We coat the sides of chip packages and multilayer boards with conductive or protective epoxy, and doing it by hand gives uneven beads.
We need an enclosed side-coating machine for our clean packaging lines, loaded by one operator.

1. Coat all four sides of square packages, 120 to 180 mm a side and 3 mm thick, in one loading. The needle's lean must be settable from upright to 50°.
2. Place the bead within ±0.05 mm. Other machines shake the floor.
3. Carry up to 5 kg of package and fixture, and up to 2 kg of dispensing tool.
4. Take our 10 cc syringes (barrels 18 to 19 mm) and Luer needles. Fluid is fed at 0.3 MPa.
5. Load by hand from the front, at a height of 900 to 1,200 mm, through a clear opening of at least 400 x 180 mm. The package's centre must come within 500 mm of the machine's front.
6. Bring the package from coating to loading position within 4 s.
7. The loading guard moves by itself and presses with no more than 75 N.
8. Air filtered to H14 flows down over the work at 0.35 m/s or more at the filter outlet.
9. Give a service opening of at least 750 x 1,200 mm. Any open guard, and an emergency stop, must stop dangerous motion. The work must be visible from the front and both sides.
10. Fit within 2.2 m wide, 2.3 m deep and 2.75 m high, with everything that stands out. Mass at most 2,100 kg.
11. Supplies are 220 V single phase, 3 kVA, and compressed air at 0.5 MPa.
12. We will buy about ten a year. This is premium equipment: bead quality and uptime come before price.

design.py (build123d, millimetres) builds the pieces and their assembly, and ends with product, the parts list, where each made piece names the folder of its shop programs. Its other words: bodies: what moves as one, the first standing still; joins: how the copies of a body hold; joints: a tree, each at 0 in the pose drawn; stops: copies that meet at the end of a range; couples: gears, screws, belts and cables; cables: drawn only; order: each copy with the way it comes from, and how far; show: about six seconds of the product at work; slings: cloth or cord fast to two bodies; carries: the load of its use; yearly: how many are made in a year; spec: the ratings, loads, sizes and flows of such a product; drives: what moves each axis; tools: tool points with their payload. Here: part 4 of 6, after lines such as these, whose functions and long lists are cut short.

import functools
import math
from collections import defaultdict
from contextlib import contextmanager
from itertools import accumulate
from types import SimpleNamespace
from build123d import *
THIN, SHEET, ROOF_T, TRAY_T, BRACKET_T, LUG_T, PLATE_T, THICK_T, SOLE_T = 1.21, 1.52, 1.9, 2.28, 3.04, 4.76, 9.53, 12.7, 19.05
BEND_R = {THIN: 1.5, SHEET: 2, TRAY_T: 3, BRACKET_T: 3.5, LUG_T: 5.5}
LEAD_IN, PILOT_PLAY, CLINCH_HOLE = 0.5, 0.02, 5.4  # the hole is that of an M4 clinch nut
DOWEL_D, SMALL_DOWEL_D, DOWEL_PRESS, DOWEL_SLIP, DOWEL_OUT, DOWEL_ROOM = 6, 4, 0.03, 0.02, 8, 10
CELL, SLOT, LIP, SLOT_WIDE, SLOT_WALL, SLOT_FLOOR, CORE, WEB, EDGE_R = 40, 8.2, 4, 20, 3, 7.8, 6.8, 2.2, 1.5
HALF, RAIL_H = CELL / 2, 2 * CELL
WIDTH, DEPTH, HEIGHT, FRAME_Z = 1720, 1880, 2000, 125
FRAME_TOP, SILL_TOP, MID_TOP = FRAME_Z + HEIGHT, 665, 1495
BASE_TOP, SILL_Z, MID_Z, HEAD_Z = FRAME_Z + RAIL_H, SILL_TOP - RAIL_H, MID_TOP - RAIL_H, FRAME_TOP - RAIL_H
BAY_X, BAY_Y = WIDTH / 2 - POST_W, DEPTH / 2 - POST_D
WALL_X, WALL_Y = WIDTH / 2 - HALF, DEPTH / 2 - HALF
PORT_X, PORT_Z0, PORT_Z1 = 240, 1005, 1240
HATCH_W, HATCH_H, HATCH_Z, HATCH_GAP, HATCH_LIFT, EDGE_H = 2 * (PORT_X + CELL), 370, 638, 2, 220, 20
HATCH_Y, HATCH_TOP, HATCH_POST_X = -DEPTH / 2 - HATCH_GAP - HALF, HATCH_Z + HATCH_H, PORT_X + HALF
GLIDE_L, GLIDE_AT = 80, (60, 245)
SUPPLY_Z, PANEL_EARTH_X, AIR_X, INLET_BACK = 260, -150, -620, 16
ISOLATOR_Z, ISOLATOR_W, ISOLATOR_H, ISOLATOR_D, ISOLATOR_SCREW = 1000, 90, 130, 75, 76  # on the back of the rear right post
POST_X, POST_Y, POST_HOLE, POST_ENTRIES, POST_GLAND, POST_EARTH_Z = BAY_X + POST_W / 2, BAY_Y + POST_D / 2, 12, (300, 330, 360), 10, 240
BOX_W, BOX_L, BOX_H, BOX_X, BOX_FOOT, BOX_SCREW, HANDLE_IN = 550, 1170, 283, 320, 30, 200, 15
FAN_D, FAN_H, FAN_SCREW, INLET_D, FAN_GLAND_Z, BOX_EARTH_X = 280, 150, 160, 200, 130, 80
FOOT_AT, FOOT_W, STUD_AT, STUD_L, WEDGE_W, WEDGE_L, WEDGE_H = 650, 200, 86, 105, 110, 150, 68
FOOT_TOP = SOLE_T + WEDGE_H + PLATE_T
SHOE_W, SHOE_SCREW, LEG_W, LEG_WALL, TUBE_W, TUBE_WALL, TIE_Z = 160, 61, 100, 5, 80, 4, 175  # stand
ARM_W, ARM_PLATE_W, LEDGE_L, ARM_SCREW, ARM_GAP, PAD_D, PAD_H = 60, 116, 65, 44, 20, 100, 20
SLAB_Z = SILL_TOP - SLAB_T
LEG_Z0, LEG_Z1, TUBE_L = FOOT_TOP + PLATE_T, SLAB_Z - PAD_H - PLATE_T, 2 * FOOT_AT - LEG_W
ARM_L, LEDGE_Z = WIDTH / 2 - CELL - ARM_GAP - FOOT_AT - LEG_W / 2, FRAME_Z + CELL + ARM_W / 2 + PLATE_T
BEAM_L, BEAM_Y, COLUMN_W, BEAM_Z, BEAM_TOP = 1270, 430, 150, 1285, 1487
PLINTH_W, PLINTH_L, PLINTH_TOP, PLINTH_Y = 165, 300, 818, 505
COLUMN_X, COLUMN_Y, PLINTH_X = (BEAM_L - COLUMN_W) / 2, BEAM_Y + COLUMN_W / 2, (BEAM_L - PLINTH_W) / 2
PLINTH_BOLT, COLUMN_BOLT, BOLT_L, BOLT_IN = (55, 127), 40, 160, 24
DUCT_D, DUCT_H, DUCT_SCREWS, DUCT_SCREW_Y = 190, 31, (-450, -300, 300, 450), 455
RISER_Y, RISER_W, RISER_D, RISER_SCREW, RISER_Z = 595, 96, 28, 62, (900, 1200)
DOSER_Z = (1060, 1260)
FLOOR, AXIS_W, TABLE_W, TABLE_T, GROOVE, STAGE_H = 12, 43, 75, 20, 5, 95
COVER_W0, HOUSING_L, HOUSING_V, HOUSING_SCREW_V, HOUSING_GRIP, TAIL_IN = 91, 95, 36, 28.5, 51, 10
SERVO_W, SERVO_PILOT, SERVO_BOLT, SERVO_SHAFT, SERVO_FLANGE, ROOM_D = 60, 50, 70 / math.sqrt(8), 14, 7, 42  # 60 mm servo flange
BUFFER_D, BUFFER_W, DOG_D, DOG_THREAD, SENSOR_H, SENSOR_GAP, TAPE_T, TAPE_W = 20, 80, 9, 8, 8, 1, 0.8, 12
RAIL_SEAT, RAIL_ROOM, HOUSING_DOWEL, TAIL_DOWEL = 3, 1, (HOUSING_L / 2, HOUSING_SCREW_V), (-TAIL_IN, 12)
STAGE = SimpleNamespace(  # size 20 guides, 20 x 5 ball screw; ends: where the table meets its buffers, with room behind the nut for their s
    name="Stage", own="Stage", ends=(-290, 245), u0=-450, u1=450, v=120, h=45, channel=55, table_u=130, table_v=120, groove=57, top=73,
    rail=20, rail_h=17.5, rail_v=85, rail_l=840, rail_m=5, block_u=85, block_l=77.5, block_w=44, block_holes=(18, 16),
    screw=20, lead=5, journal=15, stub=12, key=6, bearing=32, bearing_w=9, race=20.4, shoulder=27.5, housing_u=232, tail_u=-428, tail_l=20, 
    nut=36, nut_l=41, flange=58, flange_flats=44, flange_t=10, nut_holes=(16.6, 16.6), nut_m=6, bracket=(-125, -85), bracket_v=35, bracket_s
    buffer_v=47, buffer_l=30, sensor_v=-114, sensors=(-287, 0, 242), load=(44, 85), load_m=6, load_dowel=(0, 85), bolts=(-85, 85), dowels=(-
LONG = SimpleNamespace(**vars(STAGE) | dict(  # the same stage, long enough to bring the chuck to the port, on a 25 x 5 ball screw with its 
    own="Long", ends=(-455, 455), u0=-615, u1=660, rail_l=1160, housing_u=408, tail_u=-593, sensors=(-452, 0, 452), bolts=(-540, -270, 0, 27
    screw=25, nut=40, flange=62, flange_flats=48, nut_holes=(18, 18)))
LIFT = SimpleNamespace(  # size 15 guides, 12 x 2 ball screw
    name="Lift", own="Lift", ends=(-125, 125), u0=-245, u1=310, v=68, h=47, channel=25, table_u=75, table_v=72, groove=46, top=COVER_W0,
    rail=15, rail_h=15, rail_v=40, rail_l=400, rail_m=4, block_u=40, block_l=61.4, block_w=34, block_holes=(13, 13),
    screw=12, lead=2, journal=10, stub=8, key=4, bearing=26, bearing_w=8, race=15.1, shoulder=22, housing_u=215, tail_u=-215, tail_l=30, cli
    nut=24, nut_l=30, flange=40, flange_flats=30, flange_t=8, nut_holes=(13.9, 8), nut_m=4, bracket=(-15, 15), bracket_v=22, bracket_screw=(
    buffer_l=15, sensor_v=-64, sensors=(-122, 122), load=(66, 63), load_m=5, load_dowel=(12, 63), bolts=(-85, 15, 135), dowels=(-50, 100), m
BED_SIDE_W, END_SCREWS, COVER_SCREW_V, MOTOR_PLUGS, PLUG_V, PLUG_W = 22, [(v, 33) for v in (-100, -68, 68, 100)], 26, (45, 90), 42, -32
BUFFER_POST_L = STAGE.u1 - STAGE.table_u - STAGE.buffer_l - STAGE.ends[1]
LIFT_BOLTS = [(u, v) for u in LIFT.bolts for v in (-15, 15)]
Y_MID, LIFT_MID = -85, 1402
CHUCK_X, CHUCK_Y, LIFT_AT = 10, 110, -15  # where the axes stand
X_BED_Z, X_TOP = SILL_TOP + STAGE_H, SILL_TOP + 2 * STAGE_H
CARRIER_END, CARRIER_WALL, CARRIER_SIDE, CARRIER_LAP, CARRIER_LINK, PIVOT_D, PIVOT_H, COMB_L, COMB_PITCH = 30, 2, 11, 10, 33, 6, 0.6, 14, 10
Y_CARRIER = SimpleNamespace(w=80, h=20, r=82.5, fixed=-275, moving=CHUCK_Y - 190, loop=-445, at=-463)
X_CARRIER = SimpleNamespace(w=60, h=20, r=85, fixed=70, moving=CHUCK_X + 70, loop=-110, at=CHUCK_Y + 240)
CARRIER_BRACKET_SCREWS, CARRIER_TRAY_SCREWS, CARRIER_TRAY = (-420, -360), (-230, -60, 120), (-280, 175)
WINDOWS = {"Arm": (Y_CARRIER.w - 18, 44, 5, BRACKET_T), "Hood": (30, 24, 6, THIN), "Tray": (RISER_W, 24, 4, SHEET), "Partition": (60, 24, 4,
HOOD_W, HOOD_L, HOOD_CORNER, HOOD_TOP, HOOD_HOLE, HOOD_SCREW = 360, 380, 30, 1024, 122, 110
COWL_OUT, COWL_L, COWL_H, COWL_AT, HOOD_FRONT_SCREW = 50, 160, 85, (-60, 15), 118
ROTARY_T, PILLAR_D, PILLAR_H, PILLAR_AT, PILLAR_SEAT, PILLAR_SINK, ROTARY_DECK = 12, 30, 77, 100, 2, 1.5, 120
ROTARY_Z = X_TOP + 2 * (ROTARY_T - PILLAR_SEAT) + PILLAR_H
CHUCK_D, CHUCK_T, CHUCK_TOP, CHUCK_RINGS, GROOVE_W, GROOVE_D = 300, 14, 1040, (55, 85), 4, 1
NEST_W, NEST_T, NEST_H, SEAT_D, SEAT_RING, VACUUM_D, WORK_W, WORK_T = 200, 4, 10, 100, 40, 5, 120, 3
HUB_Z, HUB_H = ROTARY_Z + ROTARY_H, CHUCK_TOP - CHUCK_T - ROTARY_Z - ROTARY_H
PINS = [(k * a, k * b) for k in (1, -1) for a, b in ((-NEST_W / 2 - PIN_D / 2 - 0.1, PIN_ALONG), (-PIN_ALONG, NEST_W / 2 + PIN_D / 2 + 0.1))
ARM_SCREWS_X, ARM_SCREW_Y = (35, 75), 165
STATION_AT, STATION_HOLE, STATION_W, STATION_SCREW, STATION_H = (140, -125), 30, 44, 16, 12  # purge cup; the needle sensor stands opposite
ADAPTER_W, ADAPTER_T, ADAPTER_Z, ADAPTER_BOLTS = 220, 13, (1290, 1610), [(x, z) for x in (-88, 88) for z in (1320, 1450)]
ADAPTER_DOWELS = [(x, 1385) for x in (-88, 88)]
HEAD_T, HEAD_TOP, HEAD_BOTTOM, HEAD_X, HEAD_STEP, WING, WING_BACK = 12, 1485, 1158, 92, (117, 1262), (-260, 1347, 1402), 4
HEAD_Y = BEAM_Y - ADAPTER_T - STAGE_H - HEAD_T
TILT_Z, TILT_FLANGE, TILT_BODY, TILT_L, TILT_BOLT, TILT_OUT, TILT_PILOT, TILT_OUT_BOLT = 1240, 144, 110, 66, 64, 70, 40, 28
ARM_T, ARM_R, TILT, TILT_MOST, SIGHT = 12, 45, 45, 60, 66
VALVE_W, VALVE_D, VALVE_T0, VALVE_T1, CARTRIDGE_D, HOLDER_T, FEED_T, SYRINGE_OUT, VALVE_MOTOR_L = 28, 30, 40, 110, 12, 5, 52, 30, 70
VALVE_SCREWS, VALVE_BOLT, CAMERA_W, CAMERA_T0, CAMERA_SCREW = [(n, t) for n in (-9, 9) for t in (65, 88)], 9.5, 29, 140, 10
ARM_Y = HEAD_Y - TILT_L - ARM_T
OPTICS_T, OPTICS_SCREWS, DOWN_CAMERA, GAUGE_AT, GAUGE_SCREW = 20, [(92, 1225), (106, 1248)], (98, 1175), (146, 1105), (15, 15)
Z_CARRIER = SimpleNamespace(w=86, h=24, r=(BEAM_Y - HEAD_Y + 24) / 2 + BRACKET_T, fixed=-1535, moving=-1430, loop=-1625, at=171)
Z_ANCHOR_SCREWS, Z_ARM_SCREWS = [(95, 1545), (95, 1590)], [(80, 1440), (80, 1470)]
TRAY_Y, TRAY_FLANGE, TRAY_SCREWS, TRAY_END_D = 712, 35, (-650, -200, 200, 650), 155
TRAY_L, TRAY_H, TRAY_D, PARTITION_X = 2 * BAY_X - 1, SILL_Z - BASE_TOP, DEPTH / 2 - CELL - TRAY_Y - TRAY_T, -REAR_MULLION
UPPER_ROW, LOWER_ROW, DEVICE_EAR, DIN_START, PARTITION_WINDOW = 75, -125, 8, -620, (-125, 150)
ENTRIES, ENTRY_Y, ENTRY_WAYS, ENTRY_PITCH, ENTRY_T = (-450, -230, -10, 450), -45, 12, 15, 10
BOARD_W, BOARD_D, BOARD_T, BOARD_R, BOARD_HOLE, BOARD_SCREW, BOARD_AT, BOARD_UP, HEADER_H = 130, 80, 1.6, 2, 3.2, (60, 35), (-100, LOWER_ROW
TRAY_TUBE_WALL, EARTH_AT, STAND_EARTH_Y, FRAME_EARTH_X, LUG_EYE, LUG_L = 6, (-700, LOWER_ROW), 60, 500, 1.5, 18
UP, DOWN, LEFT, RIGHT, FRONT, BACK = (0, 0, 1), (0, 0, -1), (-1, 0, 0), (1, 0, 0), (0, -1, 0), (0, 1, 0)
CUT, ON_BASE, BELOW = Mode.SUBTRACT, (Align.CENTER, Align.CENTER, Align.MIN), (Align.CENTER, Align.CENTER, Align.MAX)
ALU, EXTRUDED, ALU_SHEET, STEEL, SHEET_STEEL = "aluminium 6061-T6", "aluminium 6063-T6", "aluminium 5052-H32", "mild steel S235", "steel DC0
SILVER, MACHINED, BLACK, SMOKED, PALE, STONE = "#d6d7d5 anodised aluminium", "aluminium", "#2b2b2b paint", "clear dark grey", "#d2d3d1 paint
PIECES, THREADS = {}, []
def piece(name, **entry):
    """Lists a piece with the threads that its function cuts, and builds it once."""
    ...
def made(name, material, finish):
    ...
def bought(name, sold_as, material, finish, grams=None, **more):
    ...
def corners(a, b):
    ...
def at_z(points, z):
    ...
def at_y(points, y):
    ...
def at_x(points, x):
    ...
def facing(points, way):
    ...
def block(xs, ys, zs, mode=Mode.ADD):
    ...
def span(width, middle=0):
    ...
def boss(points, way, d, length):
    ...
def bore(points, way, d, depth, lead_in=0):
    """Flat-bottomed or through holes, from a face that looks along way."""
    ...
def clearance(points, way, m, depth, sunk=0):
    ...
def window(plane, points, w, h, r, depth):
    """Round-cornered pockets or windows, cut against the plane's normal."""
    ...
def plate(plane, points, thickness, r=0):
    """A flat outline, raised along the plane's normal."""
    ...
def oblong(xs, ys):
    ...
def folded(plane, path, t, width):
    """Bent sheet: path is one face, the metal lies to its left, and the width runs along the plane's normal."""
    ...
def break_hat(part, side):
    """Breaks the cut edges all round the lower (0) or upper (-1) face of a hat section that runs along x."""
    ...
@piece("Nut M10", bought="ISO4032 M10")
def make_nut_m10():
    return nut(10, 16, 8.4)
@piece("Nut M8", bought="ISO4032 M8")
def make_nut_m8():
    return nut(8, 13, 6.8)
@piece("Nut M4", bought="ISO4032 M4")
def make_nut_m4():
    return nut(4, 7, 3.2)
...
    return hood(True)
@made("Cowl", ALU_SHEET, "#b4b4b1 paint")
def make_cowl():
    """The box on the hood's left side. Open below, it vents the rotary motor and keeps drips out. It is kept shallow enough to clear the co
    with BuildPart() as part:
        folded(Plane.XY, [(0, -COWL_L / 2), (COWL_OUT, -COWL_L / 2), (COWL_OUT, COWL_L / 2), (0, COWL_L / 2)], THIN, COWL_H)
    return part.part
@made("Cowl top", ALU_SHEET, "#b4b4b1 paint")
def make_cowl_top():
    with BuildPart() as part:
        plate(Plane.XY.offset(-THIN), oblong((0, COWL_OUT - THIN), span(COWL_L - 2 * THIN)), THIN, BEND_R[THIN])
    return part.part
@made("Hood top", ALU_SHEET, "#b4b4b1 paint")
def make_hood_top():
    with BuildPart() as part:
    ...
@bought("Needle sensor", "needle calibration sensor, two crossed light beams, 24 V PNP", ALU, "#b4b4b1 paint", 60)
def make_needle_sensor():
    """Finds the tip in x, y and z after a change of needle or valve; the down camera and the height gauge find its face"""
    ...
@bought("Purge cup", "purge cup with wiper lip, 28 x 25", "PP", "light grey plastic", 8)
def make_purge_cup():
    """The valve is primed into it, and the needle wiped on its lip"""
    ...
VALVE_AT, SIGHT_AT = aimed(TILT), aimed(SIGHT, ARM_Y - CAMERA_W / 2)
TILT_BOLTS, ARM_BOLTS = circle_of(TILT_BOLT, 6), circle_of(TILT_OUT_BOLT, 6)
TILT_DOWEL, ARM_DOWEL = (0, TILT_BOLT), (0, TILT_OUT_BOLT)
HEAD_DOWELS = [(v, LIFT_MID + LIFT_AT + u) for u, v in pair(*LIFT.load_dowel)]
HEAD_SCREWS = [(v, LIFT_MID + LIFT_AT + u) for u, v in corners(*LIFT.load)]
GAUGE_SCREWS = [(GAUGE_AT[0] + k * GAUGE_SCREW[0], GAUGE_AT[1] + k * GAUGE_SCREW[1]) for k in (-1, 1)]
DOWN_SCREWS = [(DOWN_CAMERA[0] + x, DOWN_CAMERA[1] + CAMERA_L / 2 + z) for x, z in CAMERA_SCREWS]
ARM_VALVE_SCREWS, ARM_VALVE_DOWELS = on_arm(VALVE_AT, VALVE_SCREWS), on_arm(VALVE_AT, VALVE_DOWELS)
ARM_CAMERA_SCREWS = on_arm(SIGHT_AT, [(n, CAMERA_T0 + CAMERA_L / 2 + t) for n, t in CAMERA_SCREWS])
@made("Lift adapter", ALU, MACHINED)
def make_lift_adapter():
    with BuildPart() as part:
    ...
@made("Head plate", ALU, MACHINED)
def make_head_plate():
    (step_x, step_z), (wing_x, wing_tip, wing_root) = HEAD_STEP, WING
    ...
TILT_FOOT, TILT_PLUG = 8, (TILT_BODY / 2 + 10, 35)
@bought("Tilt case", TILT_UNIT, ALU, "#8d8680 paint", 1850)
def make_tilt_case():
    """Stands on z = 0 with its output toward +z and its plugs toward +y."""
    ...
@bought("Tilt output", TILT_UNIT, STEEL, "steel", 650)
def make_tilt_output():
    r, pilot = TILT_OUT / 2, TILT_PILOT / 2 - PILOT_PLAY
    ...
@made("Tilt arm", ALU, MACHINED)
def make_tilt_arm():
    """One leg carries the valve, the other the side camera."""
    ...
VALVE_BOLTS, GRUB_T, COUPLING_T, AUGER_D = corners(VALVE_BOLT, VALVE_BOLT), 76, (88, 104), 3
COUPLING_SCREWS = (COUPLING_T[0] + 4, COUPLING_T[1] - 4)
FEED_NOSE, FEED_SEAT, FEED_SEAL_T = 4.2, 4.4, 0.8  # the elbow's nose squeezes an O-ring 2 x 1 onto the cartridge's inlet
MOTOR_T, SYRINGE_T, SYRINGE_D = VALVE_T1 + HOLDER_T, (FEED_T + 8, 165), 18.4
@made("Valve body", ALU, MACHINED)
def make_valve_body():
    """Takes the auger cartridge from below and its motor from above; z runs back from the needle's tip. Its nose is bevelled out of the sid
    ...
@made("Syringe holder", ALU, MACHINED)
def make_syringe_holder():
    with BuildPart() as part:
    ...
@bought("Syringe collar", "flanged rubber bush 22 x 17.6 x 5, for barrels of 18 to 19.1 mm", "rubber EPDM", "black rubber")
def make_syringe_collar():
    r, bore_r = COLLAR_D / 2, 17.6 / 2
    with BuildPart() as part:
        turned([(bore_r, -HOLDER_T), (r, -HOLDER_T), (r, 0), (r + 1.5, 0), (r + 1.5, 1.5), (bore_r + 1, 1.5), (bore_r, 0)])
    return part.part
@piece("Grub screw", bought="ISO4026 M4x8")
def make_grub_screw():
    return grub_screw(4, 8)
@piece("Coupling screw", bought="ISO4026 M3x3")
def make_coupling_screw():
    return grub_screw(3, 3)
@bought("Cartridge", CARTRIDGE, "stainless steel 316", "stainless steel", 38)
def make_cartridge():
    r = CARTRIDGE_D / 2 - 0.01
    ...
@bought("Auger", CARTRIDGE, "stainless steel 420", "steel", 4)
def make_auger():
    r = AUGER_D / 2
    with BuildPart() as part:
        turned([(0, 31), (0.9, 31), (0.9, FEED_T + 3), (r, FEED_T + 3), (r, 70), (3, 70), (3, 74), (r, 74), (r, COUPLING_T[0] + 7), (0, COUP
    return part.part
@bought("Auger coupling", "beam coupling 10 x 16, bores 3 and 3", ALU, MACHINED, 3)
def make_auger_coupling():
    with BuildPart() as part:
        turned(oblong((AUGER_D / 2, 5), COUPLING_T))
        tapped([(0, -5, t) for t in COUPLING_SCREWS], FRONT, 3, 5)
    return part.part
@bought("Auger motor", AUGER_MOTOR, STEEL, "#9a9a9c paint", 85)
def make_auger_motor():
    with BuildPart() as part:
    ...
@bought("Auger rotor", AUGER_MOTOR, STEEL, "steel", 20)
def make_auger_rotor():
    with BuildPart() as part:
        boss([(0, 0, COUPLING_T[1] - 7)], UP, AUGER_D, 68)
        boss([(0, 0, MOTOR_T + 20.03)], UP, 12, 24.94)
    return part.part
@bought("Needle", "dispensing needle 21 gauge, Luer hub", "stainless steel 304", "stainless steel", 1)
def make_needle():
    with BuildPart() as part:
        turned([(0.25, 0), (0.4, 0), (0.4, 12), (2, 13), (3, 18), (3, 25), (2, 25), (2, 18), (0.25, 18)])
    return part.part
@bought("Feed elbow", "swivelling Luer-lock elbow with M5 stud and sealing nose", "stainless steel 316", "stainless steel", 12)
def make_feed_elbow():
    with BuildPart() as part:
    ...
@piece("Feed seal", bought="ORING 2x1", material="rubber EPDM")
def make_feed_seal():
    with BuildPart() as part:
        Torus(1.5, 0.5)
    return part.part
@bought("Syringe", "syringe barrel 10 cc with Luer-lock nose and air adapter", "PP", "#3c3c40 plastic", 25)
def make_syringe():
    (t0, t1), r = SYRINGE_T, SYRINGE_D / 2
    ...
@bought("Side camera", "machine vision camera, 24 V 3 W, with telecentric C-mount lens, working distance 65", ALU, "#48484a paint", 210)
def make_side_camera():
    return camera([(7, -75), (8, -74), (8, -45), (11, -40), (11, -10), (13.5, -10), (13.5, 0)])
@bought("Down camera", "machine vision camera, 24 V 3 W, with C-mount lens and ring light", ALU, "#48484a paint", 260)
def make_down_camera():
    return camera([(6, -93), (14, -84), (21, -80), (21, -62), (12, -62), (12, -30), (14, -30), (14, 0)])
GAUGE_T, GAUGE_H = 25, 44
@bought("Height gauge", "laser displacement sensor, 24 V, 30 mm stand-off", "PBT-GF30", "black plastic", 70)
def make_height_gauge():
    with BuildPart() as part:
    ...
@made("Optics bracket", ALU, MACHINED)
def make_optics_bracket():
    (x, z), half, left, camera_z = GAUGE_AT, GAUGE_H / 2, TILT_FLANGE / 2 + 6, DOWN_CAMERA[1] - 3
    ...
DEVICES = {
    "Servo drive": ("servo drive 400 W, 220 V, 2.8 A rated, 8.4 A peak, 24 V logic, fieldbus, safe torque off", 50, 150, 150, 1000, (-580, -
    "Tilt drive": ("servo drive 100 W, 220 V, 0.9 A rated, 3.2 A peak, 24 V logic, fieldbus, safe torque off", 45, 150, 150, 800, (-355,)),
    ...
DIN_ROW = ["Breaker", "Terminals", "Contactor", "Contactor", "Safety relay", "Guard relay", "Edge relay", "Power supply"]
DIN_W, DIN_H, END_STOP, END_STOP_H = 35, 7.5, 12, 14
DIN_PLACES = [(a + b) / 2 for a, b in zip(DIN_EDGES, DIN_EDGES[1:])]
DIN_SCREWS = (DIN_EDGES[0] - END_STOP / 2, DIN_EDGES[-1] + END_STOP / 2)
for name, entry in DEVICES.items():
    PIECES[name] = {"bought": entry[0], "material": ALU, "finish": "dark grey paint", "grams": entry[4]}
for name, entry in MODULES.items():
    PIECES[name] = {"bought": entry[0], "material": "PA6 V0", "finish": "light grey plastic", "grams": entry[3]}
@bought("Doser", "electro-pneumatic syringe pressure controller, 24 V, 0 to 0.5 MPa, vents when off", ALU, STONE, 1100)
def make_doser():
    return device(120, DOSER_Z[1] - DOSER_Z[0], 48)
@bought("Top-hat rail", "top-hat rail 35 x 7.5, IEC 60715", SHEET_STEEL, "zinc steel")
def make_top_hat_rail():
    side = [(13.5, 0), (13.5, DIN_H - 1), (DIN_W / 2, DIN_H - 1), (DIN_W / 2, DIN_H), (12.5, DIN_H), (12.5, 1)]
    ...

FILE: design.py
@bought("End stop", "end stop for top-hat rail", "PA6 V0", "light grey plastic")
def make_end_stop():
    with BuildPart() as part:
        block(span(END_STOP), span(24.6), (1, END_STOP_H))
        clearance([(0, 0, END_STOP_H)], UP, 4, END_STOP_H)
    return part.part


def earth_lug(m):
    with BuildPart() as part:
        plate(Plane.XY, oblong((-m - 1, LUG_L), span(2 * m + 1)), LUG_EYE, 3)
        boss([(8, 0, 3)], RIGHT, 5, LUG_L - 8)
        clearance([(0, 0, LUG_EYE)], UP, m, LUG_EYE)
    return part.part


@bought("Earth lug", "ring terminal M4 with toothed washer, 2.5 mm2", "copper", "tin", 2)
def make_earth_lug():
    return earth_lug(4)


@bought("Frame earth lug", "ring terminal M6 with toothed washer, 2.5 mm2", "copper", "tin", 3)
def make_frame_earth_lug():
    return earth_lug(6)


@piece("Earth stud", bought="STUD M4x10")
def make_earth_stud():
    with BuildPart() as part:
        Cylinder(2, 10, align=ON_BASE)
    return part.part


def device_screws():
    return [(x, y) for _, _, d, _, _, places in DEVICES.values() for x in places for y in span(d + 2 * DEVICE_EAR, UPPER_ROW)]


BOARD_SCREWS = corners(*BOARD_SCREW) + [(0, y) for y in span(2 * BOARD_SCREW[1])]
ENTRY_L = ENTRY_WAYS * ENTRY_PITCH
ENTRY_HOLES, ENTRY_EARS = [ENTRY_PITCH * (k + 0.5) - ENTRY_L / 2 for k in range(ENTRY_WAYS)], span(ENTRY_L + 18)
ENTRY_SCREWS = [(x + a, ENTRY_Y) for x in ENTRIES for a in ENTRY_EARS]
TRAY_NUTS = device_screws() + ENTRY_SCREWS + [(x, LOWER_ROW) for x in DIN_SCREWS] + [EARTH_AT]
TRAY_BOLTS = [(x, y) for y in span(TRAY_H + CELL) for x in TRAY_SCREWS]


@made("Electrical tray", SHEET_STEEL, PALE)
def make_electrical_tray():
    """Back, top and floor of the cabinet; its flanges lie on the rear wall's rails."""
    side = [(TRAY_H / 2 + TRAY_FLANGE, TRAY_D), (TRAY_H / 2, TRAY_D), (TRAY_H / 2, 0)]
    with BuildPart() as part:
        folded(Plane.YZ.offset(-TRAY_L / 2), side + [(-y, z) for y, z in side[::-1]], TRAY_T, TRAY_L)
        break_hat(part, 0)
        clearance(at_z(TRAY_BOLTS, TRAY_D), UP, 6, TRAY_T)
        window(Plane.XY, [(x, ENTRY_Y) for x in ENTRIES], ENTRY_L, 26, 4, TRAY_T)
        bore(at_z(TRAY_NUTS, 0), UP, CLINCH_HOLE, TRAY_T)
        bore([(BOARD_AT[0] + x, BOARD_AT[1] + y, 0) for x, y in BOARD_SCREWS], UP, 4.2, TRAY_T)  # for clinch standoffs M3
    return part.part


@made("Tray end", SHEET_STEEL, PALE)
def make_tray_end():
    """Closes the cabinet against a corner post."""
    with BuildPart() as part:
        plate(Plane.YZ.offset(-SHEET / 2), oblong(span(TRAY_H), (0, TRAY_END_D)), SHEET, BEND_R[TRAY_T])
    return part.part


@made("Tray partition", SHEET_STEEL, PALE)
def make_tray_partition():
    """Keeps the air's water from the electrics."""
    with BuildPart() as part:
        plate(Plane.YZ.offset(-SHEET / 2), oblong(span(TRAY_H), (0, TRAY_D - 0.5)), SHEET, BEND_R[TRAY_T])
        window(Plane.YZ.offset(SHEET / 2), [PARTITION_WINDOW], *WINDOWS["Partition"])
    return part.part


@bought("Cable entry", "split cable entry frame, IP54, with 12 clamping grommets for 3 to 8 mm, and blanks", "PA6", "dark grey plastic", 90)
def make_cable_entry():
    with BuildPart() as part:
        plate(Plane.XY, oblong(span(ENTRY_L + 32), span(38)), ENTRY_T, 4)
        bore([(x, 0, ENTRY_T) for x in ENTRY_HOLES], UP, 8, ENTRY_T)
        clearance([(x, 0, ENTRY_T) for x in ENTRY_EARS], UP, 4, ENTRY_T)
    return part.part


@made("Interface board", "FR4", "green")
def make_interface_board():
    """Switches the brakes and air valves, and gathers the limit sensors."""
    with BuildPart() as part:
        plate(Plane.XY, oblong(span(BOARD_W), span(BOARD_D)), BOARD_T, BOARD_R)
        bore(at_z(BOARD_SCREWS, BOARD_T), UP, BOARD_HOLE, BOARD_T)
    return part.part


# ---------------------------------------------------------------- where each copy stands, and the order in which they go together

PLACES, BODIES, JOINS, ORDER = defaultdict(list), {"ground": []}, [], []
OPEN_STEPS, WORLD = [ORDER], Location()


def turn(frame, way):
    """A direction of a frame, in the machine's own."""
    return [round(v, 6) for v in (frame * Pos(way)).position - frame.position]


def point(frame, *p):
    return [round(v, 3) for v in (frame * Pos(*p)).position]


def frame_at(origin, x, z):
    return Plane(origin, x_dir=x, z_dir=z).location


def copy(name, at, body="ground"):
    PLACES[name].append(at)
    BODIES.setdefault(body, []).append(f"{name}-{len(PLACES[name])}")
    return BODIES[body][-1]


def step(copies, way=None, travel=0, **how):
    OPEN_STEPS[-1].append({"put": list(copies), **({"from": list(way), "travel": travel} if way else {}), **how})
    return copies


def put(name, at, way=None, travel=0, body="ground"):
    return step([copy(name, at, body)], way, travel)[0]


def put_all(name, places, way, travel, body="ground"):
    return step([copy(name, at, body) for at in places], way, travel)


@contextmanager
def group(name, way=None, travel=0, **how):
    """What is put inside is built aside first, and then goes in as one."""
    name = f"{name} {sum('group' in s for s in ORDER) + len(OPEN_STEPS)}"
    OPEN_STEPS.append([])
    yield
    ORDER.append({"group": name, "steps": OPEN_STEPS.pop()})
    step(["@" + name], way, travel, **how)


def join(a, others, how):
    JOINS.extend([a, b, how] for b in ([others] if isinstance(others, str) else others))


def screws(kind, m, length, points, way, frame=WORLD, body="ground", clear=2):
    """Screws whose heads bear at the points and look along way. On the stages and the head they are set with threadlocker."""
    name = f"{kind} screw M{m}x{length}"
    PIECES[name] = {"bought": f"{dict(Cap='ISO4762', Button='ISO7380', Countersunk='ISO10642')[kind]} M{m}x{length}"}
    return put_all(name, [frame * at for at in facing(points, way)], turn(frame, way), length + clear, body)


def slot_nuts(points, way, along, body="ground"):
    """Hammer nuts go in through the slot's mouth and turn a quarter."""
    for p in points:
        step([copy("Slot nut", frame_at(p, along, way), body)], way, 12, turn={"at": list(p), "axis": list(way), "angle": 90})


def slot_screws(points, way, grip, body="ground", clear=2):
    """M6 screws through a thickness into hammer nuts."""
    screws("Button", 6, 10 if grip < 3 else 12 if grip < 4.5 else 16 if grip < 7 else 20, [Vector(p) + Vector(way) * grip for p in points], way, body=body, clear=clear)


def clinch(sheet, points, way, body="ground", frame=WORLD):
    """Clinch nuts, pressed into the face that looks along way."""
    join(sheet, put_all("Clinch nut", [frame * at for at in facing(points, way)], turn(frame, way), 8, body), "press")


def dowels(holder, points, way, out=0, frame=WORLD, body="ground", d=DOWEL_D, how="press"):
    """Dowels put in from the face that looks along way, until they stand out so far; a flush one reaches into the piece behind.
    They are pressed into made pieces. Granite and actuators bear no pressing: there they slide in, set with retaining compound."""
    length = 20 if d == DOWEL_D else 16
    name = f"Dowel {d}x{length}"
    PIECES[name] = {"bought": f"ISO2338 {d}x{length}"}
    join(holder, put_all(name, [frame * at * Pos(0, 0, out - length) for at in facing(points, way)], turn(frame, way), length + 2, body), how)


def line_window(name, at, body="ground"):
    step([copy(f"{name} edging", at, body)], in_place="wound")  # the strip is pushed on round the edge


def earth_stud(sheet, at, t):
    """A clinch stud from the far face of a sheet, along the frame's z, with a lug and a nut on the bare near face."""
    out = turn(at, UP)
    join(sheet, put("Earth stud", at, turn(at, DOWN), 15), "press")
    put("Earth lug", at * Pos(0, 0, t), out, 15)
    put("Nut M4", at * Pos(0, 0, t + LUG_EYE), out, 15)


def outrigger(x, y):
    """A frame on the inner face of the side rail beside a foot, whose x looks inward."""
    return frame_at((math.copysign(WIDTH / 2 - CELL, x), y, 0), LEFT if x > 0 else RIGHT, UP)


def build_stand():
    feet = corners(FOOT_AT, FOOT_AT)
    with group("stand"):
        legs, joints = {}, ((0, FOOT_AT), (0, -FOOT_AT), (FOOT_AT, 0), (-FOOT_AT, 0))
        for x, y in feet:
            out = (math.copysign(1, x), 0, 0)
            with group("leg", *((UP, 500) if legs else ())):
                leg = legs[x, y] = put("Leg", Pos(x, y, (LEG_Z0 + LEG_Z1) / 2))
                arm = put("Outrigger", frame_at((x + out[0] * (LEG_W + ARM_L) / 2, y, FRAME_Z + CELL), BACK, out), out, 20)
                join(leg, [arm, put("Leg shoe", Pos(x, y, FOOT_TOP), DOWN, 20), put("Leg cap", Pos(x, y, LEG_Z1), UP, 20)], "weld")
                join(arm, put("Outrigger plate", outrigger(x, y) * Pos(0, 0, LEDGE_Z - PLATE_T), UP, 20), "weld")
        for z in (TIE_Z, LEG_Z1 - TUBE_W / 2 - 10):
            for x, y in joints:
                at = frame_at((x, y, z), LEFT, BACK) if x else frame_at((x, y, z), BACK, RIGHT)
                tie = put("Tray tube" if x and z == TIE_Z else "Stand tube", at, (-x / FOOT_AT, -y / FOOT_AT, 0), 200)
                join(tie, [leg for (a, b), leg in legs.items() if a == x or b == y], "weld")
    for x, y in feet:
        foot = Pos(x, y, 0) * Rot(0, 0, 0 if y < 0 else 90 * math.copysign(1, x))
        with group("foot", DOWN, 60):
            put("Sole plate", Pos(x, y, 0))
            put_all("Foot stud", [Pos(x + a, y + b, STUD_L + 1) for a, b in STUDS], UP, 30)
            put_all("Nut M10", [Pos(x + a, y + b, SOLE_T) for a, b in STUDS], UP, 100)
            put("Wedge mount", foot * Pos(0, 0, SOLE_T), UP, 100)
            put("Foot plate", Pos(x, y, FOOT_TOP - PLATE_T), UP, 30)
            put_all("Nut M10", [Pos(x + a, y + b, FOOT_TOP) for a, b in STUDS], UP, 20)
        screws("Cap", 8, 20, [(x + a, y + b, LEG_Z0) for a, b in SHOE_SCREWS], UP)
    put("Frame earth lug", STAND_EARTH, UP, 20)
    screws("Button", 6, 10, [(0, 0, LUG_EYE)], UP, STAND_EARTH)


TRAY_AT = frame_at((0, TRAY_Y + TRAY_T, COVER_Z), LEFT, BACK)
STAND_EARTH = Pos(FOOT_AT, STAND_EARTH_Y, TIE_Z + TUBE_W / 2) * Rot(0, 0, 180)
FRAME_EARTHS = (frame_at((FRAME_EARTH_X, WALL_Y, BASE_TOP), RIGHT, UP), frame_at((BAY_X, WALL_Y, POST_EARTH_Z), UP, LEFT))  # rear rail and rear right post
PANEL_EARTH = frame_at((PANEL_EARTH_X, DEPTH / 2 + SHEET, SUPPLY_Z), RIGHT, FRONT)
BOX_EARTH = frame_at((BOX_EARTH_X, BOX_L / 2, FAN_GLAND_Z), LEFT, FRONT)


def build_controls():
    at, feet = lambda x, y, z=0: TRAY_AT * Pos(x, y, z), [point(TRAY_AT, x, y, TRAY_D) for x, y in TRAY_BOLTS]
    slot_nuts(feet, FRONT, RIGHT)
    with group("electrical tray", path=[[0, -60, 0], [0, 0, -700]]):
        tray = put("Electrical tray", TRAY_AT)
        join(tray, put_all("Tray end", [at(x, 0) for x in span(TRAY_L - SHEET)], BACK, 200) + [put("Tray partition", at(PARTITION_X, 0), BACK, 200)], "weld")
        line_window("Partition", TRAY_AT * frame_at((PARTITION_X, *PARTITION_WINDOW), BACK, RIGHT))
        board = [(BOARD_AT[0] + x, BOARD_AT[1] + y) for x, y in BOARD_SCREWS]
        join(tray, put_all("Standoff", [at(x, y, -TRAY_T) for x, y in board], FRONT, 12), "press")
        clinch(tray, at_z(TRAY_NUTS, -TRAY_T), DOWN, frame=TRAY_AT)
        put("Interface board", at(*BOARD_AT, BOARD_UP - TRAY_T), BACK, 200)
        screws("Button", 3, 8, at_z(board, BOARD_UP - TRAY_T + BOARD_T), UP, TRAY_AT)
        put_all("Cable entry", [at(x, ENTRY_Y) for x in ENTRIES], BACK, 200)
        screws("Button", 4, 16, at_z(ENTRY_SCREWS, ENTRY_T), UP, TRAY_AT)
        step([copy(name, at(x, UPPER_ROW)) for name, entry in DEVICES.items() for x in entry[5]], BACK, 200)
        screws("Cap", 4, 8, at_z(device_screws(), 2), UP, TRAY_AT)
        put("Earth lug", at(*EARTH_AT), BACK, 200)
        screws("Cap", 4, 8, [(*EARTH_AT, LUG_EYE)], UP, TRAY_AT)
        with group("top-hat rail", BACK, 200):
            put("Top-hat rail", at(0, LOWER_ROW))
            for name, x in zip(DIN_ROW, DIN_PLACES):
                put(name, at(x, LOWER_ROW), LEFT, 420)
        put_all("End stop", [at(x, LOWER_ROW) for x in DIN_SCREWS], BACK, 200)
        screws("Button", 4, 20, [(x, LOWER_ROW, END_STOP_H) for x in DIN_SCREWS], UP, TRAY_AT)
    slot_screws(feet, FRONT, TRAY_T)
    for lug in FRAME_EARTHS:
        way = turn(lug, UP)
        slot_nuts([lug.position], way, turn(lug, RIGHT))
        put("Frame earth lug", lug, way, 20)
        slot_screws([lug.position], way, LUG_EYE)


def build_isolator():
    back, post = DEPTH / 2, "Rear right post-1"
    join(post, put_all("Grommet", facing([(BAY_X, POST_Y, z) for z in POST_ENTRIES], LEFT), LEFT, 10), "press")
    join(post, put_all("Grommet", facing([(POST_X - HALF, back, ISOLATOR_Z)], BACK), BACK, 10), "press")
    feet, at = [(POST_X, back, z) for z in span(2 * ISOLATOR_SCREW, ISOLATOR_Z)], frame_at((POST_X, back, ISOLATOR_Z), LEFT, BACK)
    slot_nuts(feet, BACK, UP)
    put("Isolator", at, BACK, 30)
    slot_screws(feet, BACK, 4)
    put("Mains inlet", at * frame_at((0, -ISOLATOR_H / 2, ISOLATOR_D / 2), RIGHT, FRONT), DOWN, 30)


def build_granite():
    pads = put_all("Isolating pad", [Pos(x, y, SLAB_Z - PAD_H) for x, y in corners(FOOT_AT, FOOT_AT)], UP, 20)
    join(put("Slab", Pos(0, 0, SLAB_Z), UP, 100), pads, "rests")
    for k, name in ((-1, "Left plinth"), (1, "Right plinth")):
        with group("column", UP, 100):
            put(name, Pos(k * PLINTH_X, PLINTH_Y, SILL_TOP))
            put("Column", Pos(k * COLUMN_X, COLUMN_Y, 0), UP, 50)
            screws("Cap", 12, BOLT_L, [(k * COLUMN_X + x, COLUMN_Y, PLINTH_TOP - BOLT_L + BOLT_IN) for x, y in COLUMN_BOLTS], DOWN)
        screws("Cap", 12, BOLT_L, [(k * PLINTH_X + x, PLINTH_Y + y, SILL_TOP + BOLT_L - BOLT_IN) for x, y in PLINTH_BOLTS], UP)
    put("Doser", frame_at((BEAM_L / 2, COLUMN_Y, sum(DOSER_Z) / 2), BACK, RIGHT), RIGHT, 60)
    screws("Cap", 4, 12, [(BEAM_L / 2 + 2, COLUMN_Y, z) for y, z in DOSER_SCREWS], RIGHT)


def build_bridge():
    put("Beam", WORLD, UP, 100)
    screws("Cap", 12, BOLT_L, [(k * COLUMN_X + x, COLUMN_Y, BEAM_Z + BOLT_L - BOLT_IN) for k in (-1, 1) for x, y in COLUMN_BOLTS], UP)
    put("Riser duct", Pos(COLUMN_X, BEAM_Y + COLUMN_W, 0), BACK, 100)
    screws("Button", 4, 10, [(COLUMN_X + x, BEAM_Y + COLUMN_W + SHEET, z) for x, z in RISER_SCREWS], BACK)
    with group("cable tray", UP, 60):
        tray = put("Cable tray", Pos(0, 0, BEAM_TOP))
        join(tray, put_all("Cable tray end", [frame_at((x, 0, BEAM_TOP), BACK, RIGHT) for x in (-BEAM_L / 2, BEAM_L / 2 - SHEET)], UP, 40), "weld")
        line_window("Tray", Pos(COLUMN_X, RISER_Y + 1, BEAM_TOP + SHEET / 2))
    screws("Button", 4, 10, [(x, DUCT_SCREW_Y, BEAM_TOP + SHEET) for x in DUCT_SCREWS], UP)


def build_stage(s, bed, frame, at, base, axis):
    """Everything on a bed that is already in place. at: where the table stands; base and axis name the bodies."""
    spin, moved, name, top = f"{axis} screw", frame * Pos(at, 0, 0), s.name, s.h + RAIL_SEAT
    up, ahead, behind = turn(frame, UP), turn(frame, RIGHT), turn(frame, LEFT)
    along = lambda u: frame * frame_at((u, 0, AXIS_W), BACK, RIGHT)
    head, tail, seat, ends = frame * Pos(s.housing_u, 0, 0), frame * Pos(s.tail_u, 0, 0), s.housing_u + seat_depth(s), []
    dowels(bed, at_z(drive_dowels(s), FLOOR), UP, DOWEL_OUT, frame, base)
    put_all(f"{s.own} rail", [frame * Pos(0, v, s.h) for v in span(2 * s.rail_v)], up, 40, base)
    screws("Cap", s.rail_m, 20, [(u, v, s.h + RAIL_GRIP) for u in rail_holes(s) for v in span(2 * s.rail_v)], UP, frame, base)
    put_all(f"{name} block", [moved * Pos(u, v, s.h) for u, v in corners(s.block_u, s.rail_v)], behind, s.rail_l / 2 + at + s.block_u + s.block_l, axis)
    with group("screw drive", up, 110):
        shaft, ball = step([copy(f"{s.own} screw", frame * Pos(0, 0, AXIS_W), spin), copy(f"{s.own} nut", moved * Pos(s.bracket[1], 0, AXIS_W), axis)])
        put(f"{s.own} nut bracket", moved, behind, s.ends[1] - s.ends[0] + 50, axis)
        screws("Cap", s.nut_m, 16 if s is LIFT else 20, round_axis(s.bracket[1] + s.flange_t, *s.nut_holes), RIGHT, moved, axis)
        ring = along(s.tail_u - s.bearing_w)
        _, inner = step([copy(f"{name} tail outer", ring, base), copy(f"{name} tail inner", ring, spin)], behind, 20)
        put(f"{name} clip", ring * Pos(0, 0, -s.clip[2]), turn(ring, LEFT), 25, spin)
        put(f"{name} bearing cap", head, ahead, 80, base)
        for k in (2, 1):
            ring = along(seat - k * s.bearing_w)
            step([copy(f"{name} thrust outer", ring, base), copy(f"{name} thrust inner", ring, spin)], ahead, 70)
        put(f"{name} locknut", along(seat), ahead, 50, spin)  # tightened in the open, before the housing goes over it
        put(f"{name} housing", head, ahead, 70, base)
        screws("Cap", 4, 16, round_axis(-CAP_T, s.cap_screw, s.cap_screw), LEFT, head, base)
        hub = put(f"{name} coupling", along(s.housing_u + COUPLING_U), ahead, 70, spin)
        flange = head * Pos(HOUSING_L, 0, AXIS_W)
        motor = step([copy(f"{name} stator", flange, base), copy(f"{name} rotor", flange, spin)], ahead, 40)
        screws("Cap", 5, 16, round_axis(HOUSING_L + SERVO_FLANGE, SERVO_BOLT, SERVO_BOLT), RIGHT, head, base)
        screws("Cap", 4, 12, CLAMP_SCREWS, BACK, along(s.housing_u + COUPLING_U), spin, 70)
        put(f"{name} tail block", tail, behind, 30, base)  # its bearing floats, so that the screw can grow
        for u, way in ((s.tail_u, RIGHT), (s.housing_u, LEFT)) * (s is LIFT):
            ends.append(put("Lift buffer", frame * frame_at((u, 0, BUFFER_W), UP, way), turn(frame, way), 15, base))
        join(shaft, inner, "press")
        join(hub, [shaft, motor[1]], "clamp")
    screws("Cap", 6, 60, at_z(drive_screws(s), FLOOR + HOUSING_GRIP), UP, frame, base)
    put_all("Limit sensor", [frame * Pos(u, s.sensor_v, top) for u in s.sensors], up, 40, base)
    screws("Cap", 3, 10, [(u + SENSOR_SCREW, s.sensor_v, top + 3) for u in s.sensors], UP, frame, base)
    with group("table", up, 60):
        slide = put(f"{name} table", moved, body=axis)
        dowels(slide, at_z(datum_dowels(s), TABLE_W), DOWN, 4, moved, axis)
        if s is not LIFT:
            join(slide, put_all("Glide tape", [moved * Pos(0, v, STAGE_H - GROOVE) for v in span(2 * (s.groove - TAPE_W))], up, 10, axis), "glue")
        put(f"{name} dog", moved * Pos(0, s.sensor_v, TABLE_W), turn(frame, DOWN), 10, axis)
        screws("Cap", 4, 20, [(0, s.sensor_v, STAGE_H - 6)], UP, moved, axis)
    screws("Cap", s.rail_m, 12 if s is LIFT else 16, at_z(block_screws(s), TABLE_W + table_grip(s)), UP, moved, axis)
    screws("Cap", s.bracket_m, 16, at_z(bracket_screws(s), STAGE_H - GROOVE - 7), UP, moved, axis)
    for u, way, inward in ((s.u0, LEFT, RIGHT), (s.u1, RIGHT, LEFT)) * (s is not LIFT):
        with group("end plate", turn(frame, way), 50):
            put("Stage end plate", frame * Pos(u + way[0] * PLATE_T / 2, 0, 0), body=base)
            seats = [frame * frame_at((u, v, BUFFER_W), UP, inward) for v in span(2 * s.buffer_v)]
            if way is RIGHT:
                put_all("Buffer post", seats, turn(frame, inward), 15, base)
                seats = [post * Pos(0, 0, BUFFER_POST_L) for post in seats]
            ends.append(put_all("Buffer", seats, turn(frame, inward), 15, base)[0])
        screws("Button", 6, 20, at_x(END_SCREWS, u + way[0] * PLATE_T), way, frame, base)
    put(f"{s.own} cover", frame, up, 30, base)
    screws("Button" if s is LIFT else "Countersunk", 3, 8, at_z(cover_screws(s), COVER_W0 + s.cover_t), UP, frame, base)
    return SimpleNamespace(s=s, frame=frame, at=at, base=base, axis=axis, motor=motor, shaft=shaft, nut=ball, stops=[(end, slide) for end in ends])


Y_FRAME = frame_at((0, Y_MID, SILL_TOP), BACK, UP)
X_FRAME = frame_at((0, CHUCK_Y, X_BED_Z), LEFT, UP)
Z_FRAME = frame_at((0, BEAM_Y - ADAPTER_T, LIFT_MID), UP, FRONT)
ROTARY_AT = Pos(CHUCK_X, CHUCK_Y, 0)
Y_LOOP = frame_at((Y_CARRIER.at, 0, SILL_TOP + Y_CARRIER.h / 2), BACK, UP)
X_LOOP = Pos(0, X_CARRIER.at, X_TRAY_Z + X_CARRIER.h / 2)
Z_LOOP = frame_at((Z_CARRIER.at, BEAM_Y + BRACKET_T + Z_CARRIER.h / 2, 0), DOWN, FRONT)


def build_carrier(name, c, frame, base, axis, way, travel):
    """The floor of each end bracket lies on the plate that carries it."""
    fixed, moving = frame * Pos(c.fixed, 0, 0) * Rot(180 * (c is Z_CARRIER), 0, 0), frame * Pos(c.moving, 0, 2 * c.r)
    with group(name.lower(), way, travel):
        chain = put(name, frame, body=base)
        for at, body in ((fixed, base), (moving, axis)):
            join(put(f"{name} end", at, turn(frame, RIGHT), 15, body), chain, "snap")

def build_work_stage():
    dowels("Slab-1", [(u, 0, 0) for u in LONG.dowels], UP, DOWEL_OUT, Y_FRAME, how="glue")
    bed = put("Long bed", Y_FRAME, UP, 100)
    screws("Cap", 6, 25, at_z(bed_bolts(LONG), FLOOR), UP, Y_FRAME)
    y = build_stage(LONG, bed, Y_FRAME, CHUCK_Y - Y_MID, "ground", "y")
    with group("X bed", UP, 100):
        bed = put("Stage bed", X_FRAME, body="y")
        with group("Y carrier arm", FRONT, 30):
            clinch(put("Y carrier arm", WORLD, body="y"), at_z(Y_ARM_NUTS, Y_ARM_Z - BRACKET_T), DOWN, "y")
            line_window("Arm", Pos(*Y_ARM_WINDOW, Y_ARM_Z - BRACKET_T / 2), "y")
        screws("Button", 6, 12, [(x, CHUCK_Y - STAGE.v - BRACKET_T, X_BED_Z + BED_SIDE_W) for x in CARRIER_BRACKET_SCREWS], FRONT, body="y")
        with group("X carrier tray", BACK, 30):
            clinch(put("X carrier tray", WORLD, body="y"), at_z(X_TRAY_NUTS, X_TRAY_Z - TRAY_T), DOWN, "y")
        screws("Button", 6, 12, [(x, CHUCK_Y + STAGE.v + TRAY_T, X_BED_Z + BED_SIDE_W) for x in CARRIER_TRAY_SCREWS], BACK, body="y")
    dowels(bed, [(u, 0, FLOOR) for u in STAGE.dowels], UP, 0, X_FRAME, "y")
    screws("Cap", 6, 25, at_z(bed_bolts(STAGE), FLOOR), UP, X_FRAME, "y")
    x = build_stage(STAGE, bed, X_FRAME, -CHUCK_X, "y", "x")
    c = Y_CARRIER
    build_carrier("Y carrier", c, Y_LOOP, "ground", "y", FRONT, 700)
    screws("Button", 4, 30, [(a, c.fixed - CARRIER_END / 2, SILL_TOP + c.h) for a in carrier_screws(c)], UP)
    screws("Button", 4, 25, at_z(Y_ARM_NUTS, Y_ARM_Z + c.h), UP, body="y")
    with group("rotary base", UP, 100):
        base = put("Rotary base", ROTARY_AT * Pos(0, 0, X_TOP), body="x")
        with group("X carrier arm", BACK, 60):
            clinch(put("X carrier arm", WORLD, body="x"), at_z(X_ARM_NUTS, X_ARM_Z - BRACKET_T), DOWN, "x")
        screws("Button", 6, 12, [(a, ARM_SCREW_Y, X_TOP - BRACKET_T) for a in ARM_SCREWS_X], DOWN, ROTARY_AT, "x")
    dowels(base, at_z(pair(*STAGE.load_dowel), X_TOP + ROTARY_T), UP, 0, ROTARY_AT, "x")
    screws("Cap", 6, 25, at_z(corners(*STAGE.load), X_TOP + ROTARY_T), UP, ROTARY_AT, "x")
    put_all("Pillar", [ROTARY_AT * Pos(a, b, X_TOP + ROTARY_T - PILLAR_SEAT) for a, b in PILLARS], UP, 100, "x")
    put("Rotary deck", ROTARY_AT * Pos(0, 0, ROTARY_Z - ROTARY_T), UP, 50, "x")
    screws("Cap", 8, 95, at_z(PILLARS, ROTARY_Z - PILLAR_SINK), UP, ROTARY_AT, "x")
    with group("rotary actuator", UP, 120):
        case, _ = step([copy("Rotary case", ROTARY_AT * Pos(0, 0, ROTARY_Z), "x"), copy("Rotary table", ROTARY_AT * Pos(0, 0, ROTARY_Z), "c")])
        dowels(case, at_z(ROTARY_DOWELS, ROTARY_Z), DOWN, DOWEL_OUT, ROTARY_AT, "x", how="glue")
    screws("Cap", 8, 30, at_z(ROTARY_BOLTS, ROTARY_Z + ROTARY_FOOT), UP, ROTARY_AT, "x")
    with group("hub", UP, 60):
        put("Chuck hub", ROTARY_AT * Pos(0, 0, HUB_Z), body="c")
        put("Vacuum swivel", ROTARY_AT * Pos(0, 0, HUB_Z - HUB_PILOT), DOWN, 12, "c")
    screws("Cap", 5, 20, at_z(HUB_BOLTS, HUB_Z + 15), UP, ROTARY_AT, "c")
    for name, side, station, grip in (("Left hood", ROTARY_AT * Rot(0, 0, 180), "Needle sensor", 4), ("Right hood", ROTARY_AT, "Purge cup", 2)):
        with group("hood", turn(side, RIGHT), 220):
            wall, place = put(name, side * Pos(0, 0, X_TOP), body="x"), side * Pos(*STATION_AT, HOOD_TOP)
            top = put("Hood top", side * Pos(0, 0, HOOD_TOP), UP, 10, "x")
            join(wall, top, "weld")
            clinch(top, at_z(STATION_SCREWS, -THIN), DOWN, "x", place)
            put(station, place, UP, 30, "x")
            screws("Button", 4, 8, at_z(STATION_SCREWS, grip), UP, place, "x", 10)
            if side is ROTARY_AT:
                line_window("Hood", side * frame_at((HOOD_WINDOW[0], (HOOD_L - THIN) / 2, X_TOP + HOOD_WINDOW[1]), RIGHT, BACK), "x")
            else:
                place = side * Pos(HOOD_W / 2, COWL_AT[0], X_TOP + COWL_AT[1])
                cowl = put("Cowl", place, LEFT, 20, "x")
                join(cowl, [wall, put("Cowl top", place * Pos(0, 0, COWL_H), UP, 10, "x")], "weld")
        screws("Button", 4, 8, at_z(HOOD_SCREWS, X_TOP + ROTARY_T / 2), RIGHT, side, "x")
    screws("Button", 4, 8, [(a, -HOOD_L / 2, X_TOP + ROTARY_T / 2) for a in span(2 * HOOD_FRONT_SCREW)], FRONT, ROTARY_AT, "x")
    c = X_CARRIER
    build_carrier("X carrier", c, X_LOOP, "y", "x", LEFT, 260)
    screws("Button", 4, 25, at_z(X_TRAY_NUTS, X_TRAY_Z + c.h), UP, body="y")
    screws("Button", 4, 25, at_z(X_ARM_NUTS, X_ARM_Z + c.h), UP, body="x")
    put("Chuck seal", ROTARY_AT * Pos(0, 0, HUB_Z + HUB_H - SEAL_DEPTH / 2), UP, 20, "c")
    with group("chuck", UP, 40):
        chuck = put("Chuck", ROTARY_AT * Pos(0, 0, CHUCK_TOP - CHUCK_T), body="c")
        join(chuck, put_all("Locating pin", [ROTARY_AT * Pos(a, b, CHUCK_TOP - CHUCK_T) for a, b in PINS], UP, 15, "c"), "press")
    screws("Cap", 5, 16, at_z(CHUCK_BOLTS, CHUCK_TOP - 6), UP, ROTARY_AT, "c")
    nest = put("Nest", ROTARY_AT * Pos(0, 0, CHUCK_TOP), UP, 20, "c")
    join(nest, chuck, "rests")
    join(put("Work panel", ROTARY_AT * Pos(0, 0, CHUCK_TOP + NEST_H), UP, 20, "c"), nest, "rests")
    return y, x


def build_head():
    dowels("Beam-1", at_y(ADAPTER_DOWELS, BEAM_Y), FRONT, DOWEL_OUT, how="glue")
    with group("lift", FRONT, 200):
        bed = put("Lift bed", Z_FRAME)
        put("Lift adapter", Pos(0, BEAM_Y, 0), BACK, 20)
        dowels(bed, [(u, 0, FLOOR) for u in LIFT.dowels], UP, 0, Z_FRAME)
        screws("Cap", 6, 16, [(v, BEAM_Y - 7, LIFT_MID + u) for u, v in LIFT_BOLTS], BACK)
        with group("Z carrier anchor", BACK, 20):
            clinch(put("Z carrier anchor", Pos(0, BEAM_Y + BRACKET_T, 0)), at_y(Z_ANCHOR_NUTS, BEAM_Y), FRONT)
        screws("Button", 6, 12, at_y(Z_ANCHOR_SCREWS, BEAM_Y + BRACKET_T), BACK)
        z = build_stage(LIFT, bed, Z_FRAME, LIFT_AT, "ground", "z")
    screws("Cap", 8, 30, at_y(ADAPTER_BOLTS, BEAM_Y - ADAPTER_T), FRONT)
    head = put("Head plate", Pos(0, HEAD_Y, 0), FRONT, 200, "z")
    dowels(head, at_y(HEAD_DOWELS, HEAD_Y), FRONT, body="z")
    screws("Cap", 5, 16, at_y(HEAD_SCREWS, HEAD_Y + 6), FRONT, body="z")
    with group("Z carrier arm", FRONT, 30):
        clinch(put("Z carrier arm", Pos(0, HEAD_Y, 0), body="z"), at_y(Z_ARM_NUTS, HEAD_Y), BACK, "z")
    screws("Button", 6, 12, at_y(Z_ARM_SCREWS, HEAD_Y - BRACKET_T), FRONT, body="z")
    c = Z_CARRIER
    build_carrier("Z carrier", c, Z_LOOP, "ground", "z", UP, 450)
    screws("Button", 4, 30, at_y(Z_ANCHOR_NUTS, BEAM_Y + BRACKET_T + c.h), BACK)
    screws("Button", 4, 30, at_y(Z_ARM_NUTS, HEAD_Y - BRACKET_T - c.h), FRONT, body="z")
    unit = frame_at((0, HEAD_Y, TILT_Z), RIGHT, FRONT)
    with group("tilt actuator", FRONT, 100):
        case, _ = step([copy("Tilt case", unit, "z"), copy("Tilt output", unit, "b")])
        dowels(case, [(*TILT_DOWEL, 0)], DOWN, HEAD_T, unit, "z", how="glue")
    screws("Cap", 5, 16, at_z(TILT_BOLTS, TILT_FOOT), UP, unit, "z")
    with group("optics", FRONT, 120):
        put("Optics bracket", Pos(0, HEAD_Y, 0), body="z")
        put("Down camera", Pos(DOWN_CAMERA[0], HEAD_Y - OPTICS_T - CAMERA_W / 2, DOWN_CAMERA[1]), FRONT, 30, "z")
        screws("Cap", 3, 16, at_y(DOWN_SCREWS, HEAD_Y - 8), BACK, body="z")
        put("Height gauge", Pos(GAUGE_AT[0], HEAD_Y - OPTICS_T, GAUGE_AT[1]), FRONT, 60, "z")
        screws("Cap", 3, 35, at_y(GAUGE_SCREWS, HEAD_Y - OPTICS_T - GAUGE_T), FRONT, body="z")
    screws("Cap", 5, 30, at_y(OPTICS_SCREWS, HEAD_Y - OPTICS_T), FRONT, body="z")
    arm, back, tip = Pos(0, ARM_Y, TILT_Z), turn(VALVE_AT, UP), turn(VALVE_AT, DOWN)
    with group("dispenser", FRONT, 100):
        with group("valve"):
            put("Valve body", VALVE_AT, body="b")
            sleeve, _ = step([copy("Cartridge", VALVE_AT, "b"), copy("Auger", VALVE_AT, "auger")], tip, 70)
            put("Grub screw", VALVE_AT * frame_at((0, -CARTRIDGE_D / 2 - 8, GRUB_T), RIGHT, FRONT), FRONT, 15, "b")
            put("Auger coupling", VALVE_AT, back, 30, "auger")
            holder = put("Syringe holder", VALVE_AT, back, 20, "b")
            join(holder, put("Syringe collar", VALVE_AT * Pos(0, -SYRINGE_OUT, MOTOR_T), back, 15, "b"), "glue")
            step([copy("Auger motor", VALVE_AT, "b"), copy("Auger rotor", VALVE_AT, "auger")], back, 30)
            screws("Cap", 3, 16, at_z(VALVE_BOLTS, MOTOR_T + 3), UP, VALVE_AT, "b")
            put_all("Coupling screw", [VALVE_AT * frame_at((0, -AUGER_D / 2 - 3, t), RIGHT, FRONT) for t in COUPLING_SCREWS], FRONT, 20, "auger")
            put("Feed seal", VALVE_AT * frame_at((0, -FEED_SEAT - FEED_SEAL_T / 2, FEED_T), RIGHT, FRONT), FRONT, 15, "b")
            elbow = put("Feed elbow", VALVE_AT, FRONT, 20, "b")
            join(elbow, put("Syringe", VALVE_AT * Pos(0, -SYRINGE_OUT, 0), back, 140, "b"), "press")  # a Luer taper with its locking thread
            join(sleeve, put("Needle", VALVE_AT, tip, 15, "b"), "press")  # a Luer taper with its locking thread
        holder = put("Tilt arm", arm, BACK, 20, "b")
        dowels(holder, at_y(ARM_VALVE_DOWELS, ARM_T), BACK, 0, arm, "b", SMALL_DOWEL_D)
        screws("Cap", 4, 20, at_y(ARM_VALVE_SCREWS, ARM_T), BACK, arm, "b")
        put("Side camera", SIGHT_AT * Pos(0, 0, CAMERA_T0), FRONT, 80, "b")
        screws("Cap", 3, 16, at_y(ARM_CAMERA_SCREWS, ARM_T), BACK, arm, "b")
    dowels(holder, at_y([ARM_DOWEL], 0), FRONT, 0, arm, "b", SMALL_DOWEL_D)
    screws("Cap", 4, 16, at_y(ARM_BOLTS, 5), FRONT, arm, "b")
    return z


def bar(name, frame, length, ny=1, way=None, travel=0, body="ground", ends=(UP, DOWN)):
    """A profile with a screw started in each core; the heads slide into the slots of its neighbours."""
    with group(name.lower(), way, travel):
        put(name, frame, body=body)
        for end in ends:
            screws("Button", 8, 20, [(0, y, end[2] * (length / 2 + LIP)) for y in cells(ny)], end, frame, body)


def upright(name, x, y, z0, z1, way=None, travel=0, body="ground"):
    bar(name, Pos(x, y, (z0 + z1) / 2), z1 - z0, 1, way, travel, body)


def lying(centre, along):
    """The frame of a profile that lies along x or y, with its own y upward."""
    return frame_at(centre, BACK if along is RIGHT else LEFT, along)


def glaze(opening, centre, along, way, travel, name=None, body="ground"):
    frame = frame_at(centre, along, FRONT if along is RIGHT else RIGHT)
    with group(opening.lower() + " infill", way, travel):
        put(name or f"{opening} pane", frame, body=body)
        step([copy(f"{opening} gasket", frame, body)], in_place="wound")  # the strip is pushed on round the edge


def build_wall_base(along, across, half, sill, foot, mullion=0):
    """Sill, lower mullion and bottom rail of a wall. Gives the point at a place along it and a height."""
    at = (lambda a, z: (a, across, z)) if along is RIGHT else (lambda a, z: (across, a, z))
    bar(sill, lying(at(0, SILL_Z + CELL), along), 2 * half, 2)
    upright("Lower mullion", *at(mullion, 0)[:2], BASE_TOP, SILL_Z, along, half + 60 - mullion)
    bar(foot, lying(at(0, FRAME_Z + CELL), along), 2 * half, 2, along, half + 60)
    return at


def lower_panels(at, along, half, opening, panels):
    """They go in last, since they cover the key holes of what stands on the sill."""
    for k, name in zip((-1, 1), panels):
        glaze(opening, at(k * (half + HALF) / 2, COVER_Z), along, [k * v for v in along], half + 40, name)


def build_port():
    """The loading port with its hatch, before it goes between sill and middle rail."""
    y, height = -WALL_Y, MID_Z - SILL_TOP
    upright("Port post", -HATCH_POST_X, y, SILL_TOP, MID_Z)
    bar("Port crossbar", lying((0, y, PORT_Z0 - HALF), RIGHT), 2 * PORT_X, 1, DOWN, height)
    bar("Port crossbar", lying((0, y, PORT_Z1 + HALF), RIGHT), 2 * PORT_X, 1, UP, height)
    upright("Port post", HATCH_POST_X, y, SILL_TOP, MID_Z, UP, height)
    glaze("Apron", (0, y, (SILL_TOP + PORT_Z0 - CELL) / 2), RIGHT, DOWN, height)
    glaze("Transom", (0, y, (PORT_Z1 + CELL + MID_Z) / 2), RIGHT, UP, height)
    with group("hatch", DOWN, height):
        put("Hatch rail", lying((0, HATCH_Y, HATCH_Z + HALF), RIGHT), body="hatch")
        glaze("Hatch", (0, HATCH_Y, HATCH_Z + HATCH_H / 2), RIGHT, UP, 20, body="hatch")
        put("Hatch rail", lying((0, HATCH_Y, HATCH_TOP - HALF), RIGHT), UP, 20, "hatch")
        for x, way in ((-HATCH_POST_X, LEFT), (HATCH_POST_X, RIGHT)):
            upright("Hatch stile", x, HATCH_Y, HATCH_Z + CELL, HATCH_TOP - CELL, way, 60, "hatch")
        glides = [(x, HATCH_Z + CELL + z) for x in span(2 * HATCH_POST_X) for z in GLIDE_AT]
        put_all("Hatch glide", [Pos(x, -DEPTH / 2, z) for x, z in glides], BACK, 10, "hatch")
        screws("Button", 4, 35, at_y(glides, HATCH_Y - SLOT_FLOOR), FRONT, body="hatch")


def build_front():
    at = build_wall_base(RIGHT, -WALL_Y, BAY_X, "Port rail", "End rail")
    with group("port", RIGHT, BAY_X + HATCH_W):
        build_port()
    with group("middle rail", RIGHT, BAY_X + HATCH_W):  # the mullion is tightened before the transom's pane covers its key hole
        bar("Port rail", lying(at(0, MID_Z + CELL), RIGHT), 2 * BAY_X, 2)
        upright("Upper mullion", 0, -WALL_Y, MID_TOP, HEAD_Z, RIGHT, BAY_X + 60)
    bar("Top end rail", lying(at(0, HEAD_Z + CELL), RIGHT), 2 * BAY_X, 2, RIGHT, BAY_X + 60)
    for k in (-1, 1):
        glaze("Flank", at(k * (BAY_X + HATCH_W / 2) / 2, (SILL_TOP + MID_Z) / 2), RIGHT, (k, 0, 0), BAY_X)
        glaze("Upper", at(k * (BAY_X + HALF) / 2, (MID_TOP + HEAD_Z) / 2), RIGHT, (k, 0, 0), BAY_X + 40)
    lower_panels(at, RIGHT, BAY_X, "End", ["Front panel"] * 2)
